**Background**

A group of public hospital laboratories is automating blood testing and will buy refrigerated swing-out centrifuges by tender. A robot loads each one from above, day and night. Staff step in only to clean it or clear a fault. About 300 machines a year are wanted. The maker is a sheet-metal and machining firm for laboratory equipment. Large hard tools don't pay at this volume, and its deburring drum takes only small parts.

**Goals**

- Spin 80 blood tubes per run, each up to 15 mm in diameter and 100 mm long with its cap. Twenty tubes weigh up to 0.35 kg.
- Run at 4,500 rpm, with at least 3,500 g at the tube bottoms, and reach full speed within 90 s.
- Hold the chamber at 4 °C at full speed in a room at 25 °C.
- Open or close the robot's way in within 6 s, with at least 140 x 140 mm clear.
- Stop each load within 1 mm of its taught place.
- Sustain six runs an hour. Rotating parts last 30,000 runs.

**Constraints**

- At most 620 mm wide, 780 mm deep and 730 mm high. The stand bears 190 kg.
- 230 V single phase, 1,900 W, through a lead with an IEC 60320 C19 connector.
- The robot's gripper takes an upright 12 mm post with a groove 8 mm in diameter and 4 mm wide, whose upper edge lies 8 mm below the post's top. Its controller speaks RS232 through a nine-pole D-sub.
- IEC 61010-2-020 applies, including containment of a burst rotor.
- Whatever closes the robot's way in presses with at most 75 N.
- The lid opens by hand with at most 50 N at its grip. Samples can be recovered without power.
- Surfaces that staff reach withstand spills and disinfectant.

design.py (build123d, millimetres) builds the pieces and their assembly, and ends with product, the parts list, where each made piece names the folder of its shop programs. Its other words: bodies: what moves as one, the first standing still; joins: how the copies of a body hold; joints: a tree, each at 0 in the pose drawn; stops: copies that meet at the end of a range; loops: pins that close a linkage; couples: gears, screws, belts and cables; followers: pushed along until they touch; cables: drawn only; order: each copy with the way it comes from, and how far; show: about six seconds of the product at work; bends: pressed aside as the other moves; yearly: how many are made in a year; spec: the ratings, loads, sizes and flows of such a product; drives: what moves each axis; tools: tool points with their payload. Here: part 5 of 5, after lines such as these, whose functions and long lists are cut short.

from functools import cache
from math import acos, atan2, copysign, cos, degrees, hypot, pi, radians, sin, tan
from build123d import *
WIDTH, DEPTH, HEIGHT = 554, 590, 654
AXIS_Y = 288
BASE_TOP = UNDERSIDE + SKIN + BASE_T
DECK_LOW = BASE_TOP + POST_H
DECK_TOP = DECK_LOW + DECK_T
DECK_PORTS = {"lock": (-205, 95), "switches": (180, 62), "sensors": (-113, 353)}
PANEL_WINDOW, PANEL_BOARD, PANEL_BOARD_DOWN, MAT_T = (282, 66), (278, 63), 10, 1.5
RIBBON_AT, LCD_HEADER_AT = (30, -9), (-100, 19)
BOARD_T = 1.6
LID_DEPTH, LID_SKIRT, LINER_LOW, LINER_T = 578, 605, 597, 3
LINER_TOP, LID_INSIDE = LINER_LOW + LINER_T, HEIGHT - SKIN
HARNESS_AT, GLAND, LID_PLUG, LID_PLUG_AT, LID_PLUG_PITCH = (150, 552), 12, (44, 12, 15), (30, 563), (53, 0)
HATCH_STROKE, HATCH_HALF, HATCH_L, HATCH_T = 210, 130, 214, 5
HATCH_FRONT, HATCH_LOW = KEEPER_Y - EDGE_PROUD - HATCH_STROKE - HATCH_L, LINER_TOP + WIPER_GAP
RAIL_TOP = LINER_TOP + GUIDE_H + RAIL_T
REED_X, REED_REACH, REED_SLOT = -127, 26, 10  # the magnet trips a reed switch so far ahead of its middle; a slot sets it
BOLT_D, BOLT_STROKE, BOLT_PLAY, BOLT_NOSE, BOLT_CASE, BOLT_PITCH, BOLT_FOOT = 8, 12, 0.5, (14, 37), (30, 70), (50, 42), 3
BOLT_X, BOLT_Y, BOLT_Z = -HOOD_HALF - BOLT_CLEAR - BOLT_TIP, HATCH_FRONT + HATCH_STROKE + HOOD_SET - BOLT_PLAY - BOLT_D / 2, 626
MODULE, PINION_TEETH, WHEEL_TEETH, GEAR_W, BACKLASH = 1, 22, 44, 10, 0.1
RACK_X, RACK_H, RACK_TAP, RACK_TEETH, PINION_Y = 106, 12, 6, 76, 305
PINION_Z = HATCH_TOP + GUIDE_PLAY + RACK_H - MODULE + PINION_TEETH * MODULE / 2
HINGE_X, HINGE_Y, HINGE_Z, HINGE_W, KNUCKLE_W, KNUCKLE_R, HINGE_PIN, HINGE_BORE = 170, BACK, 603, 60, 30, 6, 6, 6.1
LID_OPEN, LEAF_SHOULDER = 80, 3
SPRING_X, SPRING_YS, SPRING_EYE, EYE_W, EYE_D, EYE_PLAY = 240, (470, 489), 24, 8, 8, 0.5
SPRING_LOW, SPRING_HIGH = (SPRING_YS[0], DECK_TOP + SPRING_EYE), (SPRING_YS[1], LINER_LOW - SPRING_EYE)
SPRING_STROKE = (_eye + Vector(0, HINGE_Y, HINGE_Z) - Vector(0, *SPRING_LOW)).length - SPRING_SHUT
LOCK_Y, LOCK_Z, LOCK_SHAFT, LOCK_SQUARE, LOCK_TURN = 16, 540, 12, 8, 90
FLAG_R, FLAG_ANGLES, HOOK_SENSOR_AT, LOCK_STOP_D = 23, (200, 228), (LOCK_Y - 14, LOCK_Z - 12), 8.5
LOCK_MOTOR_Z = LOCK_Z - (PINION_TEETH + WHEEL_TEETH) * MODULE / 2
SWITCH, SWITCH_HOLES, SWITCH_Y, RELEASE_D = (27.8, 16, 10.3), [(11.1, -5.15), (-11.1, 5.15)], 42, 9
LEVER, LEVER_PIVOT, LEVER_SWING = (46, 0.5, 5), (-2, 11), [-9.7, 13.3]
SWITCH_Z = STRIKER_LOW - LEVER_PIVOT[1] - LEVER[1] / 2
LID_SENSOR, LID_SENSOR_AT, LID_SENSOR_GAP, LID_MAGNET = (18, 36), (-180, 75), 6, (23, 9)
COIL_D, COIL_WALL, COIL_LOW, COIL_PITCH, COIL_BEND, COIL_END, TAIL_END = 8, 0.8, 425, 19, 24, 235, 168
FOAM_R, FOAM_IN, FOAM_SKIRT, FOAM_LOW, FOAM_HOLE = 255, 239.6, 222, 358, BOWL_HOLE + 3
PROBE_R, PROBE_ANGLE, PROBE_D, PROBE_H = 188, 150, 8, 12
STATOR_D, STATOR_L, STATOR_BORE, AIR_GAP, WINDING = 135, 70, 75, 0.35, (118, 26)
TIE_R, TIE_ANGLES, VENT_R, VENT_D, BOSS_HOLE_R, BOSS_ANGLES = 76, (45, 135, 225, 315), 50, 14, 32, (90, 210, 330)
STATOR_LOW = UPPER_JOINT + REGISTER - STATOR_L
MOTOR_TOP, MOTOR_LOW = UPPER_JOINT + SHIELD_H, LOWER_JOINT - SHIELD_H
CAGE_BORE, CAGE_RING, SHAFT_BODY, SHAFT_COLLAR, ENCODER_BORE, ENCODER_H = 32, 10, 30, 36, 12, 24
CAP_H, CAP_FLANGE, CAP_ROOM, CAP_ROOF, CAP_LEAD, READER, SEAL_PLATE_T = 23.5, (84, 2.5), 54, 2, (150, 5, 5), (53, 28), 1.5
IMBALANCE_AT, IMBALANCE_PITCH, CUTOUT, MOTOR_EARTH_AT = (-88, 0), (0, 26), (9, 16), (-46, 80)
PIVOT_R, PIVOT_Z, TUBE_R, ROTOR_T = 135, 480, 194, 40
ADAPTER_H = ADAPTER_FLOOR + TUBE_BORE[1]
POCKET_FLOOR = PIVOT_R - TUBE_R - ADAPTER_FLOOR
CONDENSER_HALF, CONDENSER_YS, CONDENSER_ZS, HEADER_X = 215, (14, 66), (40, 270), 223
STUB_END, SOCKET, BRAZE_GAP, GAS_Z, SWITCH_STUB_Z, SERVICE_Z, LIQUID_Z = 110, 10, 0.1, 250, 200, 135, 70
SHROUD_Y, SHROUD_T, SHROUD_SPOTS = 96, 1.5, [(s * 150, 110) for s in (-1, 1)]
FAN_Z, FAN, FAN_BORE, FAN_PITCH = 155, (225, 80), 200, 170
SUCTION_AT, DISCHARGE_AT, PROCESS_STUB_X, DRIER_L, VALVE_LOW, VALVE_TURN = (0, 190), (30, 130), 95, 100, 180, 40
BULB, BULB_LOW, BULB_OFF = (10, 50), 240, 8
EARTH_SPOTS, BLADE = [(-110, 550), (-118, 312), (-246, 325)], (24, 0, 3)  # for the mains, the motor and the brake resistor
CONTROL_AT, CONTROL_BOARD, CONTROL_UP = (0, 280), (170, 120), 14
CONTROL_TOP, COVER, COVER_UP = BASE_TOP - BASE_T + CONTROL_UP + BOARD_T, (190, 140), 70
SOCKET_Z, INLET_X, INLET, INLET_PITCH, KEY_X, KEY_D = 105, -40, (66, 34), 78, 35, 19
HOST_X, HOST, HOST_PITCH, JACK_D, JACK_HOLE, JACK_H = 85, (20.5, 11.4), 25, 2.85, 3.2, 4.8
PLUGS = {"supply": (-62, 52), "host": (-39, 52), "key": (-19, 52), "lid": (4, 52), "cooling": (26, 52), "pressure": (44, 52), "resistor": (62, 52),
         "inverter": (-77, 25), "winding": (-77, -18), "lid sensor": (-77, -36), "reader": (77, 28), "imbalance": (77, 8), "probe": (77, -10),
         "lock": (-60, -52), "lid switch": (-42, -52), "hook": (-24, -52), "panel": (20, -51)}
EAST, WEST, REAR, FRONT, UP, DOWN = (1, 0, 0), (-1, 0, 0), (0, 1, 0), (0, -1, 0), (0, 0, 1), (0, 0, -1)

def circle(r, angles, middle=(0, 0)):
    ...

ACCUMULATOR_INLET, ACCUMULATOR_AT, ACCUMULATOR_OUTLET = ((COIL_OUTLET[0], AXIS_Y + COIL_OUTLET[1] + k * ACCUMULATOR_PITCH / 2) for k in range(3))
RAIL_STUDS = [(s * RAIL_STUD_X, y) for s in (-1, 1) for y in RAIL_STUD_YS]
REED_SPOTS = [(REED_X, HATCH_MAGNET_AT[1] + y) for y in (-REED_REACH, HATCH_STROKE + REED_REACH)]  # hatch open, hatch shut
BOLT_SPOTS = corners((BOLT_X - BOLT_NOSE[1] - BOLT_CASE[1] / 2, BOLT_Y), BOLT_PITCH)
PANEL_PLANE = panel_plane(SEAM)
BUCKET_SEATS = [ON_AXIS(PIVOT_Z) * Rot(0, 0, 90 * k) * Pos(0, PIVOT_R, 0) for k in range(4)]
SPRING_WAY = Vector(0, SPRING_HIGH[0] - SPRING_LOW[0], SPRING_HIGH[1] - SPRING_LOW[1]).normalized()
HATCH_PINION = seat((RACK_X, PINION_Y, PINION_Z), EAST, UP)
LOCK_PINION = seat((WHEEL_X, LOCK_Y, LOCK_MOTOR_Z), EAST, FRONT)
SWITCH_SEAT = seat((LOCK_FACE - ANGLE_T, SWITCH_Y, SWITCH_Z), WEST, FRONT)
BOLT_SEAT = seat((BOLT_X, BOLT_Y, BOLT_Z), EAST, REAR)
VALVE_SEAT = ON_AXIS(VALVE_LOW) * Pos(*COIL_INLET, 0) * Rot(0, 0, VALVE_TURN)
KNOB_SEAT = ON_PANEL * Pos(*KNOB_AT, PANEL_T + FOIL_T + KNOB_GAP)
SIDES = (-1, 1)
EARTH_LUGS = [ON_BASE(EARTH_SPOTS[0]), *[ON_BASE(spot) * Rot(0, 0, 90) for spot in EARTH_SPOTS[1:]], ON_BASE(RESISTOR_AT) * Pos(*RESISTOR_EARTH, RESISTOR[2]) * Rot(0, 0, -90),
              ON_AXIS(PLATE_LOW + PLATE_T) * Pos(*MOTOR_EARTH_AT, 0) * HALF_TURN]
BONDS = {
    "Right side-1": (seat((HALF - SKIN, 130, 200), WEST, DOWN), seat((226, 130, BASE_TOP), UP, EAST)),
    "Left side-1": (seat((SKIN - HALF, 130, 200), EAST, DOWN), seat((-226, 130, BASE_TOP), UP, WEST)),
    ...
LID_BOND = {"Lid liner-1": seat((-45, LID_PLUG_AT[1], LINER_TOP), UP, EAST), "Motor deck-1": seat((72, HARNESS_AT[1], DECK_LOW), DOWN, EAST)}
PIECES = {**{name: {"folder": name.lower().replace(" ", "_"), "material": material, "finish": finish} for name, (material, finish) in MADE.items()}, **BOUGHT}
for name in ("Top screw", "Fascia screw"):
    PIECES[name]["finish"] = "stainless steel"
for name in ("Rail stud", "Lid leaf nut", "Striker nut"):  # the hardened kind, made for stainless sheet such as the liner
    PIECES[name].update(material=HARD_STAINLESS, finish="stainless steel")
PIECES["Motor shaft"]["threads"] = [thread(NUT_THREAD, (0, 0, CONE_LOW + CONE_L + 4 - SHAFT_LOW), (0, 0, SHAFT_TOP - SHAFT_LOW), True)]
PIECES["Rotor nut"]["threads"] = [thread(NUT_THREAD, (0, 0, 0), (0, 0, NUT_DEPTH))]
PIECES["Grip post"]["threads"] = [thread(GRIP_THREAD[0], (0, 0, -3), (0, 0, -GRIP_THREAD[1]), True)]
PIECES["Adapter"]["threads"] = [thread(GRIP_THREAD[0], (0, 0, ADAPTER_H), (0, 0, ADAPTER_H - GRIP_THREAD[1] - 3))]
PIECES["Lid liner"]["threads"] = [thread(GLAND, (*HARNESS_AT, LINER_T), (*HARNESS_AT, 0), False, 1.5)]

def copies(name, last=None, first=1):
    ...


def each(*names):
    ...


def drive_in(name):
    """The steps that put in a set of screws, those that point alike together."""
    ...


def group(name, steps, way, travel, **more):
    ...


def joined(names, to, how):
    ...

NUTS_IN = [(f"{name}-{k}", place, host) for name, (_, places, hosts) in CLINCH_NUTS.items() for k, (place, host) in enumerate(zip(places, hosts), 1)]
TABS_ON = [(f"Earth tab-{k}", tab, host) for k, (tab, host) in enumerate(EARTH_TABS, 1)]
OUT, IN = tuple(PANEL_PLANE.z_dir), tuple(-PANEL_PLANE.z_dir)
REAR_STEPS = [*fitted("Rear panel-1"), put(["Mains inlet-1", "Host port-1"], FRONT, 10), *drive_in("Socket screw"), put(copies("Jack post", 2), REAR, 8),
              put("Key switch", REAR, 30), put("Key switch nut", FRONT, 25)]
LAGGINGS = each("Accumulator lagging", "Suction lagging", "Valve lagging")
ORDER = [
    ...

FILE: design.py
    *group("rear panel", REAR_STEPS, REAR, 70), *drive_in("Rear screw")]

BODIES = {
    "frame": ["Base-1"],  # with the motor, which sways on its rubber mounts, and the keys, which flex
    "rotor": each("Motor shaft", "Motor cage", "Encoder disc", "Encoder set screw", "Shaft seal", "Drive dog", "Rotor", "Hub", "Code ring", "Rotor nut", "Hub cap", "Hub cap screw")
    + copies("Bearing inner ring", 2) + copies("Trunnion", 8) + copies("Code magnet", 4),
    **{f"bucket {k}": [f"Bucket-{k}", f"Adapter-{k}", f"Grip post-{k}"] for k in range(1, 5)},
    "lid": each("Lid shell", "Lid liner", "Left rib", "Right rib", "Hatch surround", "Handle bar", "Hatch wiper", "Hatch keeper", "Hatch stop", "Hatch buffer", "Drive bracket",
                "Gear motor", "Lid plug", "Lid plug screw", "Hatch motor screw", "Drive bracket screw", "Keeper screw", "Lid magnet", "Lid magnet screw", "Reed screw", "Liner screw", "Striker screw",
                "Handle screw", "Lid leaf screw", "Spring lid screw", "Lid pad", "Lid lining", "Bolt solenoid", "Bolt screw")
    + [copy for name in ("Lid buffer", "Sight window", "Handle bracket", "Hatch guide", "Hatch rail", "Reed switch", "Lid leaf", "Striker") for copy in copies(name, 2)]
    + [copy for name in ("Rail stud", "Rail nut") for copy in copies(name, len(RAIL_STUDS))] + [tab for tab, _, host in TABS_ON if host == "Lid liner-1"]
    + [copy for name in ("Surround stud", "Surround nut", "Handle nut", "Lid leaf nut", "Striker nut") for copy in copies(name, 4)]
    + [copy for name in ("Spring bracket", "Spring pivot", "Spring pivot nut", "Spring clip") for copy in copies(name, 4, 3)] + copies("Rib nut", 6) + ["Harness gland-2"],
    "hatch": each("Hatch plate", "Hatch hood", "Hatch core", "Hatch edge", "Hatch rack", "Hatch magnet", "Rack screw"),
    "hatch bolt": ["Hatch bolt-1"],
    "hatch pinion": ["Gear motor output-1", "Pinion-1", "Pinion screw-1"],
    "lock": each("Lock shaft", "Lock wheel", "Lock shaft screw") + copies("Lock hook", 2) + copies("Lock washer", 2),
    "lock pinion": ["Gear motor output-2", "Pinion-2", "Pinion screw-2"],
    **{f"spring {part} {k}": [f"Gas spring {part}-{k}"] for part in ("cylinder", "rod") for k in (1, 2)},
    "lid switch": ["Lid switch lever-1"],
    "fan": ["Fan impeller-1"],
    "knob": each("Knob", "Knob shaft", "Knob screw"),
}
JOINS = [
    ["Guard ring-1", "Motor deck-1", "weld"], ["Hatch hood-1", "Hatch plate-1", "weld"],  # stitch welds
    *joined(each("Left rib", "Right rib") + copies("Surround stud", 4), "Lid shell-1", "weld"), *[[tab, host, "weld"] for tab, _, host in TABS_ON],  # spot welds
    *joined(["Drier-1", "Pressure switch-1", "Service valve-2", "Discharge line-1"], "Condenser-1", "solder"),  # the cooling circuit is brazed by torch
    *joined(["Discharge line-1", "Suction line-1", "Service valve-1"], "Compressor-1", "solder"), *joined(["Drier-1", "Expansion valve-1"], "Liquid line-1", "solder"),
    ["Suction line-1", "Accumulator-1", "solder"], ["Valve bulb-1", "Lower coil-1", "clamp"],
    *joined(["Accumulator-1", "Coil coupling-1", "Bowl-1"], "Lower coil-1", "solder"), *joined(["Expansion valve-1", "Coil coupling-1", "Bowl-1"], "Upper coil-1", "solder"),
    *joined(["Display-1", "Knob encoder-1"], "Panel board-1", "solder"),
    *joined(["Foam jacket-1", "Chamber probe-1", "Rim cushion-1"], "Bowl-1", "glue"), ["Rim gasket-1", "Housing-1", "glue"], ["Reader board-1", "Sensor cap-1", "glue"],
    ["Winding switch-1", "Motor stator-1", "glue"], ["Foam collar-1", "Motor boot-1", "glue"], ["Lid lining-1", "Lid pad-1", "glue"],
    *joined(LAGGINGS, each("Accumulator", "Suction line", "Expansion valve"), "glue"), ["Display window-1", "Panel foil-1", "glue"],
    *joined(copies("Upper lug", 2) + copies("Lower lug", 2), "Fascia-1", "glue"), *joined(["Panel foil-1", "Key mat-1"], "Panel plate-1", "glue"),
    *joined(copies("Lid buffer", 2) + ["Lid pad-1", "Hatch wiper-1", "Sight window-2"], "Lid liner-1", "glue"), ["Sight window-1", "Lid shell-1", "glue"],
    *joined(["Hatch core-1", "Hatch edge-1", "Hatch magnet-1"], "Hatch plate-1", "glue"), ["Hatch buffer-1", "Hatch stop-1", "glue"], *joined(copies("Code magnet", 4), "Code ring-1", "glue"),
    *joined(copies("Control standoff", 6), "Base-1", "press"), *joined(copies("Panel stud", 4) + copies("Panel standoff", 6), "Panel plate-1", "press"),
    *joined(copies("Lug insert", 2), copies("Upper lug", 2), "press"),  # melted in with an iron
    *[[nut, host, "press"] for nut, _, host in NUTS_IN], *joined(copies("Rail stud", len(RAIL_STUDS)), "Lid liner-1", "press"),  # clinched
    *joined(copies("Lug peg", 2), copies("Lower lug", 2), "press"), *joined(copies("Lock bush", 2), ["Left lock bracket-1", "Right lock bracket-1"], "press"),
    *joined(each("Motor cage", "Drive dog", "Shaft seal") + copies("Bearing inner ring", 2), "Motor shaft-1", "press"),  # the seal is stretched on
    *joined(copies("Trunnion", 8) + ["Hub-1"], "Rotor-1", "press"), ["Code ring-1", "Hub-1", "press"],
    *joined(copies("Deck grommet", len(DECK_PORTS)), "Motor deck-1", "snap"), ["Roof grommet-1", "Top deck-1", "snap"], ["Motor boot-1", "Bowl-1", "snap"],
    ["Motor grommet-1", "End shield-2", "snap"], *joined(copies("Hinge clip", 2) + copies("Spring clip", 4), copies("Hinge pin", 2) + copies("Spring pivot", 4), "snap"),
    *joined(copies("Adapter", 4), copies("Bucket", 4), "rests"),
]


def joint(name, kind, on, at, axis, **more):
    return {"name": name, "type": kind, "on": on, "moves": name, "at": list(at), "axis": [round(v, 9) for v in axis], **more}


JOINTS = [
    joint("rotor", "hinge", "frame", (0, AXIS_Y, PIVOT_Z), UP),
    *[joint(f"bucket {k + 1}", "hinge", "rotor", s.position, Plane(s).x_dir, range=[0, 90], holds_by="load", lifts_off=True) for k, s in enumerate(BUCKET_SEATS)],
    joint("lid", "hinge", "frame", (0, HINGE_Y, HINGE_Z), WEST, range=[0, LID_OPEN], holds_by=["Gas spring cylinder-1", "Gas spring rod-1"]),
    joint("hatch", "slide", "lid", (0, HATCH_FRONT + HATCH_L / 2, HATCH_LOW), REAR, range=[0, HATCH_STROKE]),
    joint("hatch bolt", "slide", "lid", BOLT_SEAT.position, EAST, range=[0, BOLT_STROKE], after={"hatch": HATCH_STROKE}),
    joint("hatch pinion", "hinge", "lid", HATCH_PINION.position, EAST),
    joint("lock", "hinge", "frame", (0, LOCK_Y, LOCK_Z), EAST, range=[0, LOCK_TURN]),
    joint("lock pinion", "hinge", "frame", LOCK_PINION.position, EAST),
    *[joint(f"spring rod {k}", "hinge", "frame", (s * SPRING_X, *SPRING_LOW), EAST) for k, s in enumerate(SIDES, 1)],
    *[joint(f"spring cylinder {k}", "slide", f"spring rod {k}", (s * SPRING_X, *SPRING_HIGH), SPRING_WAY, range=[0, SPRING_STROKE]) for k, s in enumerate(SIDES, 1)],
    joint("lid switch", "hinge", "frame", (SWITCH_SEAT * Pos(*LEVER_PIVOT, SWITCH[2] / 2)).position, WEST, range=LEVER_SWING),
    joint("fan", "hinge", "frame", (0, SHROUD_Y, FAN_Z), REAR),
    joint("knob", "hinge", "frame", KNOB_SEAT.position, OUT),
]
SWING = lambda angle: {f"bucket {k}": angle for k in range(1, 5)}


def cable(d, finish, *corners):
    """A cable along its corner points, bent on four diameters. A corner that moves with the lid ends in "lid"."""
    points, bodies = [Vector(p[:3]) for p in corners], [p[3] if len(p) > 3 else "frame" for p in corners]
    ways = [(b - a).normalized() for a, b in zip(points, points[1:])]
    through = [(bodies[0], points[0], ways[0])]
    for body, point, before, after in zip(bodies[1:], points[1:], ways, ways[1:]):
        reach = 4 * d * tan(radians(before.get_angle(after)) / 2)
        through += [(body, point - before * reach, before), (body, point + after * reach, after)] if reach > 0.1 else [(body, point, after)]
    through.append((bodies[-1], points[-1], ways[-1]))
    return {"d": d, "finish": finish, "through": [[body, [round(v, 2) for v in at], [round(v, 4) for v in way]] for body, at, way in through]}


def plug(name, z, along=0):
    """Down from z into a plug of the control board."""
    x, y = CONTROL_AT[0] + PLUGS[name][0] + along, CONTROL_AT[1] + PLUGS[name][1]
    return (x, y, z), (x, y, CONTROL_TOP)


def port(name, above, below, dx=0, dy=0):
    """Down through a grommet of the motor deck."""
    return [(DECK_PORTS[name][0] + dx, DECK_PORTS[name][1] + dy, z) for z in (above, below)]


def in_lid(*corners):
    return [(*p, "lid") for p in corners]


def blade(tab):
    return tuple((tab * Pos(BLADE)).position)


def bond(panel, *way):
    """A panel's earth lead, from its tab to its tab on the base."""
    first, last = map(blade, BONDS[panel])
    above = way[-1] if way else first
    return cable(3, EARTH_LEAD, first, *way, (*above[:2], last[2]), last)


def lug_end(k):
    return tuple((EARTH_LUGS[k] * Pos(18, 0, 2.5)).position)


def beside_motor(r, z):
    return (*circle(r, CAP_LEAD[:1], (0, AXIS_Y))[0], z)


def under_cover(name, *way):
    """A sensor's lead passes over the drip cover, and comes to its plug from the right."""
    y = CONTROL_AT[1] + PLUGS[name][1]
    return *way, (COVER[0] / 2 + 9, y, way[-1][2]), (COVER[0] / 2 + 9, y, 68), *plug(name, 68)


# Supply rails
#   Mains 230 V 8.3 A: 16 A inlet with switch, fuses and filter -> 2000 VA transformer -> terminal block -> inverter, power supply and cooling relay.
#     Run-up, with the cooling held off: inverter limited to 7.3 A, power supply 0.3 A. At speed: inverter 3.3 A, compressor and fan 4 A, power supply 0.3 A.
#     Earth goes to its own screw in the base, and from the base to each panel, the motor plate, the brake resistor and the motor deck, and from this to the lid.
#   24 V 4.5 A: power supply -> control board, for the relays and the lid's sensors; through the standstill relay and a soft-start transistor for both gear motors and the hatch bolt.
#   5 V 0.5 A: converter on the control board, for both controllers, the display and the sensors. The inverter feeds the encoder.
# Drives
#   Rotor motor, 6 A: inverter, which also switches the brake resistor. It reads the encoder, indexes, and holds the loading place with up to its rated torque.
#     The winding switch goes to the control board.
#     The controller counts the runs, and after 30,000 refuses to start until rotor and buckets are renewed and the count is reset.
#   Hatch and lock motors, 0.7 A: a bridge each on the control board. The hatch opens with 1 A at most (150 N) and shuts with 0.4 A (45 N); reed switches slow it
#     onto its stops. The lock has 1.5 A; lid switch and lid sensor together start it, and it runs onto a stop at each end.
#   Hatch bolt, 0.4 A: a transistor on the control board draws it in; without power it stays locked.
#   Compressor and fan, 4 A: cooling relay, whose input runs through the pressure switch. The chamber probe goes to the control board.
# Interlocks, wired past the controllers
#   Lid switch -> hook sensor -> enable relay -> the first channel of the inverter's safe stop; coded lid sensor -> its second channel: the rotor turns only
#     under a lid that is down and locked. The controller refuses a run if one of the three hasn't let go with the others.
#   The bolt's contact -> the inverter's safe slow speed: more than 30 rpm only under a bolted hatch.
#   The inverter's standstill contact -> standstill relay, and the transistor behind it: lock, bolt and hatch have no power while the rotor turns.
#     The relay closes without load; the controller reads the voltage behind each of the two, and brakes the rotor if either stays up.
#   STOP, or a loose panel lead, clears a latch that drops both relays and the transistor.
BLACK, GREY_LEAD, EARTH_LEAD, ORANGE = "black rubber", "grey plastic", "#9bb83a plastic", "#d9772b plastic"
CABLES = [
    cable(6, BLACK, (-35, 533.5, 105), (-35, 423, 105), (-35, 423, 215), (-115, 423, 215), (-115, 423, BASE_TOP + 144)),  # inlet to transformer
    cable(3, EARTH_LEAD, (-55, EARTH_SPOTS[0][1], 88.3), (-55, EARTH_SPOTS[0][1], BASE_TOP + 2.5), lug_end(0)),  # inlet to earth screw
    cable(3, EARTH_LEAD, lug_end(4), (-88, 368, lug_end(4)[2]), *port("sensors", lug_end(4)[2], lug_end(1)[2], -5, 3), lug_end(1)),  # motor plate to base
    cable(3, EARTH_LEAD, lug_end(3), *[(EARTH_SPOTS[2][0], 357, lug_end(k)[2]) for k in (3, 2)], lug_end(2)),  # brake resistor to base
    bond("Right side-1"), bond("Left side-1"), bond("Rear panel-1"), bond("Grille-1", (-170, 4.5, 280), (-200, 70, 280), (-245, 70, 280)),
    bond("Housing-1", (-272.5, 130, 385), *port("lock", 385, 295, 0, 5.5), (-250, 150, 295)), bond("Motor deck-1", (-250, 220, DECK_LOW - BLADE[2])),
    cable(2, EARTH_LEAD, *in_lid(blade(LID_BOND["Lid liner-1"]), (-14, LID_PLUG_AT[1], 603), (-6, LID_PLUG_AT[1], 606), (LID_PLUG_AT[0] - LID_PLUG[0] / 2, LID_PLUG_AT[1], 606))),
    cable(2, EARTH_LEAD, *[(x, HARNESS_AT[1], z) for x, z in ((145.5, DECK_TOP - 8), (145.5, 290), (120, 290), (108, DECK_LOW - BLADE[2]))], blade(LID_BOND["Motor deck-1"])),  # the harness's earth core
    cable(6, BLACK, (-155, 423, BASE_TOP + 144), (-155, 423, 230), (-8, 380, 230), (-8, 380, BASE_TOP + 22)),  # transformer to terminal block
    cable(6, BLACK, (-26, 375, BASE_TOP + 22), (-26, 375, 125), (-100, 325, 125), (-145, 325, 125)),  # to the inverter
    cable(5, BLACK, (10, 387, 48), (10, 420.5, 48)),  # to the power supply
    cable(6, BLACK, (26, 375, BASE_TOP + 22), (26, 375, 110), (122, 345, 110), (130, 222, 110), (130, 222, BASE_TOP + 28)),  # to the cooling relay
    cable(6, BLACK, (144, 222, BASE_TOP + 28), (144, 222, 130), (100, 350, 130), (48, 390, 130), (48, 425, 130)),  # relay to compressor
    cable(4, BLACK, (150, 207, BASE_TOP + 28), (150, 207, 85), (90, 207, 85), (90, 176, 85)),  # relay to fan

    cable(8, ORANGE, (-145, AXIS_Y, 160), (-VENT_R, AXIS_Y, 160), (-VENT_R, AXIS_Y, STATOR_LOW - WINDING[1])),  # inverter to motor, shielded
    cable(5, ORANGE, (-230, 369.5, 58), (-230, 348, 58), (-230, 348, 215), (-165, 300, 215), (-165, 300, BASE_TOP + 150)),  # brake resistor to inverter
    cable(3, GREY_LEAD, (-218, 369.5, 64), (-218, 349, 64), (40, 349, 64), *plug("resistor", 64)),  # its thermal switch
    cable(4, BLACK, (-38, 420.5, 55), (-38, 398, 55), (-38, 398, 95), *plug("supply", 95)),  # 24 V to the control board
    cable(4, GREY_LEAD, (-145, 305, 85), *plug("inverter", 85)),  # interlocks and RS485
    cable(4, GREY_LEAD, (0, AXIS_Y, MOTOR_LOW - ENCODER_H), (0, AXIS_Y, 140), (-110, 265, 140), (-145, 265, 140)),  # encoder to inverter
    cable(3, GREY_LEAD, (0, AXIS_Y - VENT_R, STATOR_LOW - WINDING[1] - CUTOUT[1]), (0, AXIS_Y - VENT_R, 130), (-108, 245, 130), (-108, 245, 75), *plug("winding", 75)),
    cable(3, GREY_LEAD, *under_cover("reader", beside_motor(16, MOTOR_TOP + CAP_H - CAP_ROOF - BOARD_T), beside_motor(16, MOTOR_TOP + 5), beside_motor(49, MOTOR_TOP + 5),
                                     beside_motor(49, 374), beside_motor(73, 374), beside_motor(73, 350), *port("sensors", 350, 250, 2, 2), (-60, 355, 250), (-10, 355, 165))),
    cable(3, GREY_LEAD, *under_cover("imbalance", (IMBALANCE_AT[0] - 8, AXIS_Y, 352), (-112, AXIS_Y, 352), *port("sensors", 352, 240, 2, -4), (-60, 349, 240), (-10, 349, 155))),
    cable(3, GREY_LEAD, *under_cover("probe", beside_motor(PROBE_R, FOAM_LOW), beside_motor(PROBE_R, 335), *port("sensors", 335, 230, -4, -3), (-60, 343, 230), (-10, 343, 145))),
    cable(3, GREY_LEAD, (HEADER_X, 158, SWITCH_STUB_Z), (HEADER_X, 180, SWITCH_STUB_Z), (HEADER_X - 12, 180, 125), (180, 262, 100), *plug("pressure", 100)),
    cable(3, GREY_LEAD, (140, 233, 52), (140, 255, 52), (140, 255, 78), *plug("cooling", 78)),
    cable(4, GREY_LEAD, (HOST_X, 578.5, SOCKET_Z), (HOST_X, 560, SOCKET_Z), (12, 545, 85), (12, 400, 85), *plug("host", 85)),
    cable(3, GREY_LEAD, (KEY_X, 566, SOCKET_Z), (KEY_X, 540, SOCKET_Z), (18, 510, SOCKET_Z), (18, 390, 72), *plug("key", 72)),
    cable(4, BLACK, (-77, LOCK_Y, LOCK_MOTOR_Z), (-55, LOCK_Y, LOCK_MOTOR_Z), (-55, LOCK_Y, 420), (-170, 40, 420), *port("lock", 380, 290, 4), (-128, 192, 290), (-128, 192, 100), *plug("lock", 100)),
    *[cable(2, finish, (147, SWITCH_Y + s * 1.25, SWITCH_Z - SWITCH[1] / 2), (147, SWITCH_Y + s * 1.25, 400), *port("switches", 400, 295, -3, s * 1.25),
            (60 + s * 1.25, 188, 295), (60 + s * 1.25, 188, 110), *plug("lid switch", 110, s * 1.25)) for s, finish in zip(SIDES, (BLACK, "red plastic"))],
    cable(3, GREY_LEAD, (133, *HOOK_SENSOR_AT), (114, *HOOK_SENSOR_AT), (122, 44, 410), *port("switches", 410, 295, 3), (68, 188, 295), (68, 188, 100), *plug("hook", 100)),
    cable(3, GREY_LEAD, (*LID_SENSOR_AT, LINER_TOP - LID_SENSOR_GAP - LID_SENSOR[1]), (*LID_SENSOR_AT, 345), *port("lock", 332, 283, 0, -5.5), (-120, 190, 283), (-120, 190, 92), *plug("lid sensor", 92)),
    cable(1.5, "copper", *[tuple((VALVE_SEAT * Pos(x, 0, (COIL_END + SOCKET - VALVE_LOW) / 2)).position) for x in (-32, -44)], (192, 220, 230),
          *[(x, ACCUMULATOR_INLET[1], BULB_LOW + 5) for x in (198, ACCUMULATOR_INLET[0] - BULB_OFF - BULB[0] / 2)]),  # capillary from the expansion valve to its bulb
    cable(5, GREY_LEAD, *[tuple(PANEL_PLANE.from_local_coords((*RIBBON_AT, -PANEL_BOARD_DOWN - z))) for z in (BOARD_T, 28)], (RIBBON_AT[0], -8, 450), (-60, 8, 390), (-180, 40, 390),
          *port("lock", 360, 276, -4), (-136, 196, 276), (-136, 196, 85), *plug("panel", 85)),  # control panel
    cable(3, BLACK, *in_lid((213, PINION_Y, PINION_Z), (232, PINION_Y, PINION_Z), (232, 542, PINION_Z), (95, 542, PINION_Z), (*LID_PLUG_AT, PINION_Z), (*LID_PLUG_AT, LINER_TOP + 15))),  # hatch motor
    *[cable(1.5, GREY_LEAD, *in_lid(*[(*p, RAIL_TOP + 4 + s) for p in ((x + 6, y + 12), (x + 6, y + 26), (far, y + 120), (far, lane))], (-60, lane, 611 + s), (LID_PLUG_AT[0] - LID_PLUG[0] / 2, lane, 611 + s)))
      for (x, y), far, lane in zip(REED_SPOTS, (-232, REED_X + 6), (567, 559)) for s in SIDES],  # reed switches
    cable(4, BLACK, *in_lid((BOLT_SPOTS[0][0] + 25, BOLT_Y + BOLT_CASE[0] / 2, BOLT_Z), (BOLT_SPOTS[0][0] + 25, 563, BOLT_Z), (-60, 563, 611), (LID_PLUG_AT[0] - LID_PLUG[0] / 2, 563, 611))),  # bolt and its contact
    # Ten cores from the lid's plug, gripped by a gland in the liner and one in the motor deck; the bight between them pays out as the lid opens
    cable(5, BLACK, *in_lid((LID_PLUG_AT[0] + LID_PLUG[0] / 2, LID_PLUG_AT[1], 611), (80, LID_PLUG_AT[1], 611), (105, 558, 644), (*HARNESS_AT, 644), (*HARNESS_AT, LINER_LOW - 5)),
          (*HARNESS_AT, 550), (40, 570, 500), (40, 570, 420), (*HARNESS_AT, 370), (*HARNESS_AT, 280), (20, 400, 280), (4, 374, 95), *plug("lid", 95)),
]

product = {
    "name": "Refrigerated robotic laboratory centrifuge",
    "yearly": 300,
    "pieces": PIECES,
    "bodies": BODIES,
    "joins": JOINS,
    "joints": JOINTS,
    "loops": [{"between": [f"spring cylinder {k}", "lid"], "at": [s * SPRING_X, *SPRING_HIGH], "axis": list(EAST)} for k, s in enumerate(SIDES, 1)],
    "stops": [{"joint": "hatch", "at": 0, "between": ["Hatch hood-1", "Hatch buffer-1"]}, {"joint": "hatch", "at": HATCH_STROKE, "between": ["Hatch edge-1", "Hatch keeper-1"]},
              *[{"joint": "hatch bolt", "at": at, "between": ["Hatch bolt-1", "Bolt solenoid-1"]} for at in (0, BOLT_STROKE)],
              {"joint": "lid", "at": 0, "between": ["Lid buffer-1", "Housing-1"]}, {"joint": "lid", "at": LID_OPEN, "between": ["Gas spring cylinder-1", "Gas spring rod-1"]},
              {"joint": "lock", "at": 0, "between": ["Lock hook-2", "Lock stop-1"]}, {"joint": "lock", "at": LOCK_TURN, "between": ["Lock hook-2", "Striker-2"]}],
    "couples": [{"follows": "hatch pinion", "drive": "hatch", "ratio": 360 / (pi * MODULE * PINION_TEETH), "between": ["Pinion-1", "Hatch rack-1"]},
                {"follows": "lock pinion", "drive": "lock", "ratio": -WHEEL_TEETH / PINION_TEETH, "between": ["Pinion-2", "Lock wheel-1"]}],
    "bends": [["Hatch wiper-1", "Hatch plate-1"]],
    "followers": [{"joint": "lid switch", "between": ["Lid switch lever-1", "Striker-2"], "toward": 1}],
    "drives": [{"joint": "rotor", "by": ["Motor stator-1", "Motor cage-1"], "rated": 3.2, "peak": 4.8, "speed": 27000},
               {"joint": "hatch", "by": ["Gear motor-1", "Gear motor output-1"], "rated": 100, "peak": 150, "speed": 45},
               {"joint": "hatch bolt", "by": ["Bolt solenoid-1", "Hatch bolt-1"], "rated": 6, "peak": 10, "speed": 200},
               {"joint": "lock", "by": ["Gear motor-2", "Gear motor output-2"], "rated": 2.2, "peak": 4.7, "speed": 120},
               {"joint": "fan", "by": ["Fan-1", "Fan impeller-1"], "rated": 0.1, "peak": 0.15, "speed": 15300}],
    "tools": [{"on": f"Adapter-{k + 1}", "at": list((s * Pos(0, 0, POCKET_FLOOR + ADAPTER_H)).position), "payload_kg": 0.35} for k, s in enumerate(BUCKET_SEATS)],
    "cables": CABLES,
    "order": ORDER,
    "show": [{"move": {"lock": LOCK_TURN, "rotor": 90}, "seconds": 0.7}, {"move": {"hatch": HATCH_STROKE}, "seconds": 0.8}, {"move": {"hatch bolt": BOLT_STROKE}, "seconds": 0.1},
             {"move": {"rotor": 810, "fan": 1080, **SWING(90)}, "seconds": 1}, {"move": {"rotor": 1440, "fan": 2160, **SWING(0)}, "seconds": 1},
             {"move": {"hatch bolt": 0}, "seconds": 0.1}, {"move": {"hatch": 0}, "seconds": 0.8}, {"move": {"lock": 0}, "seconds": 0.3},
             {"move": {"lid": LID_OPEN}, "seconds": 1}, {"move": {"rotor": 1530}, "seconds": 0.8}],
    "spec": {"size": [WIDTH, 697, HEIGHT], "grams": 165000, "volts": 230, "watts": 1900, "rpm": 4500},
}
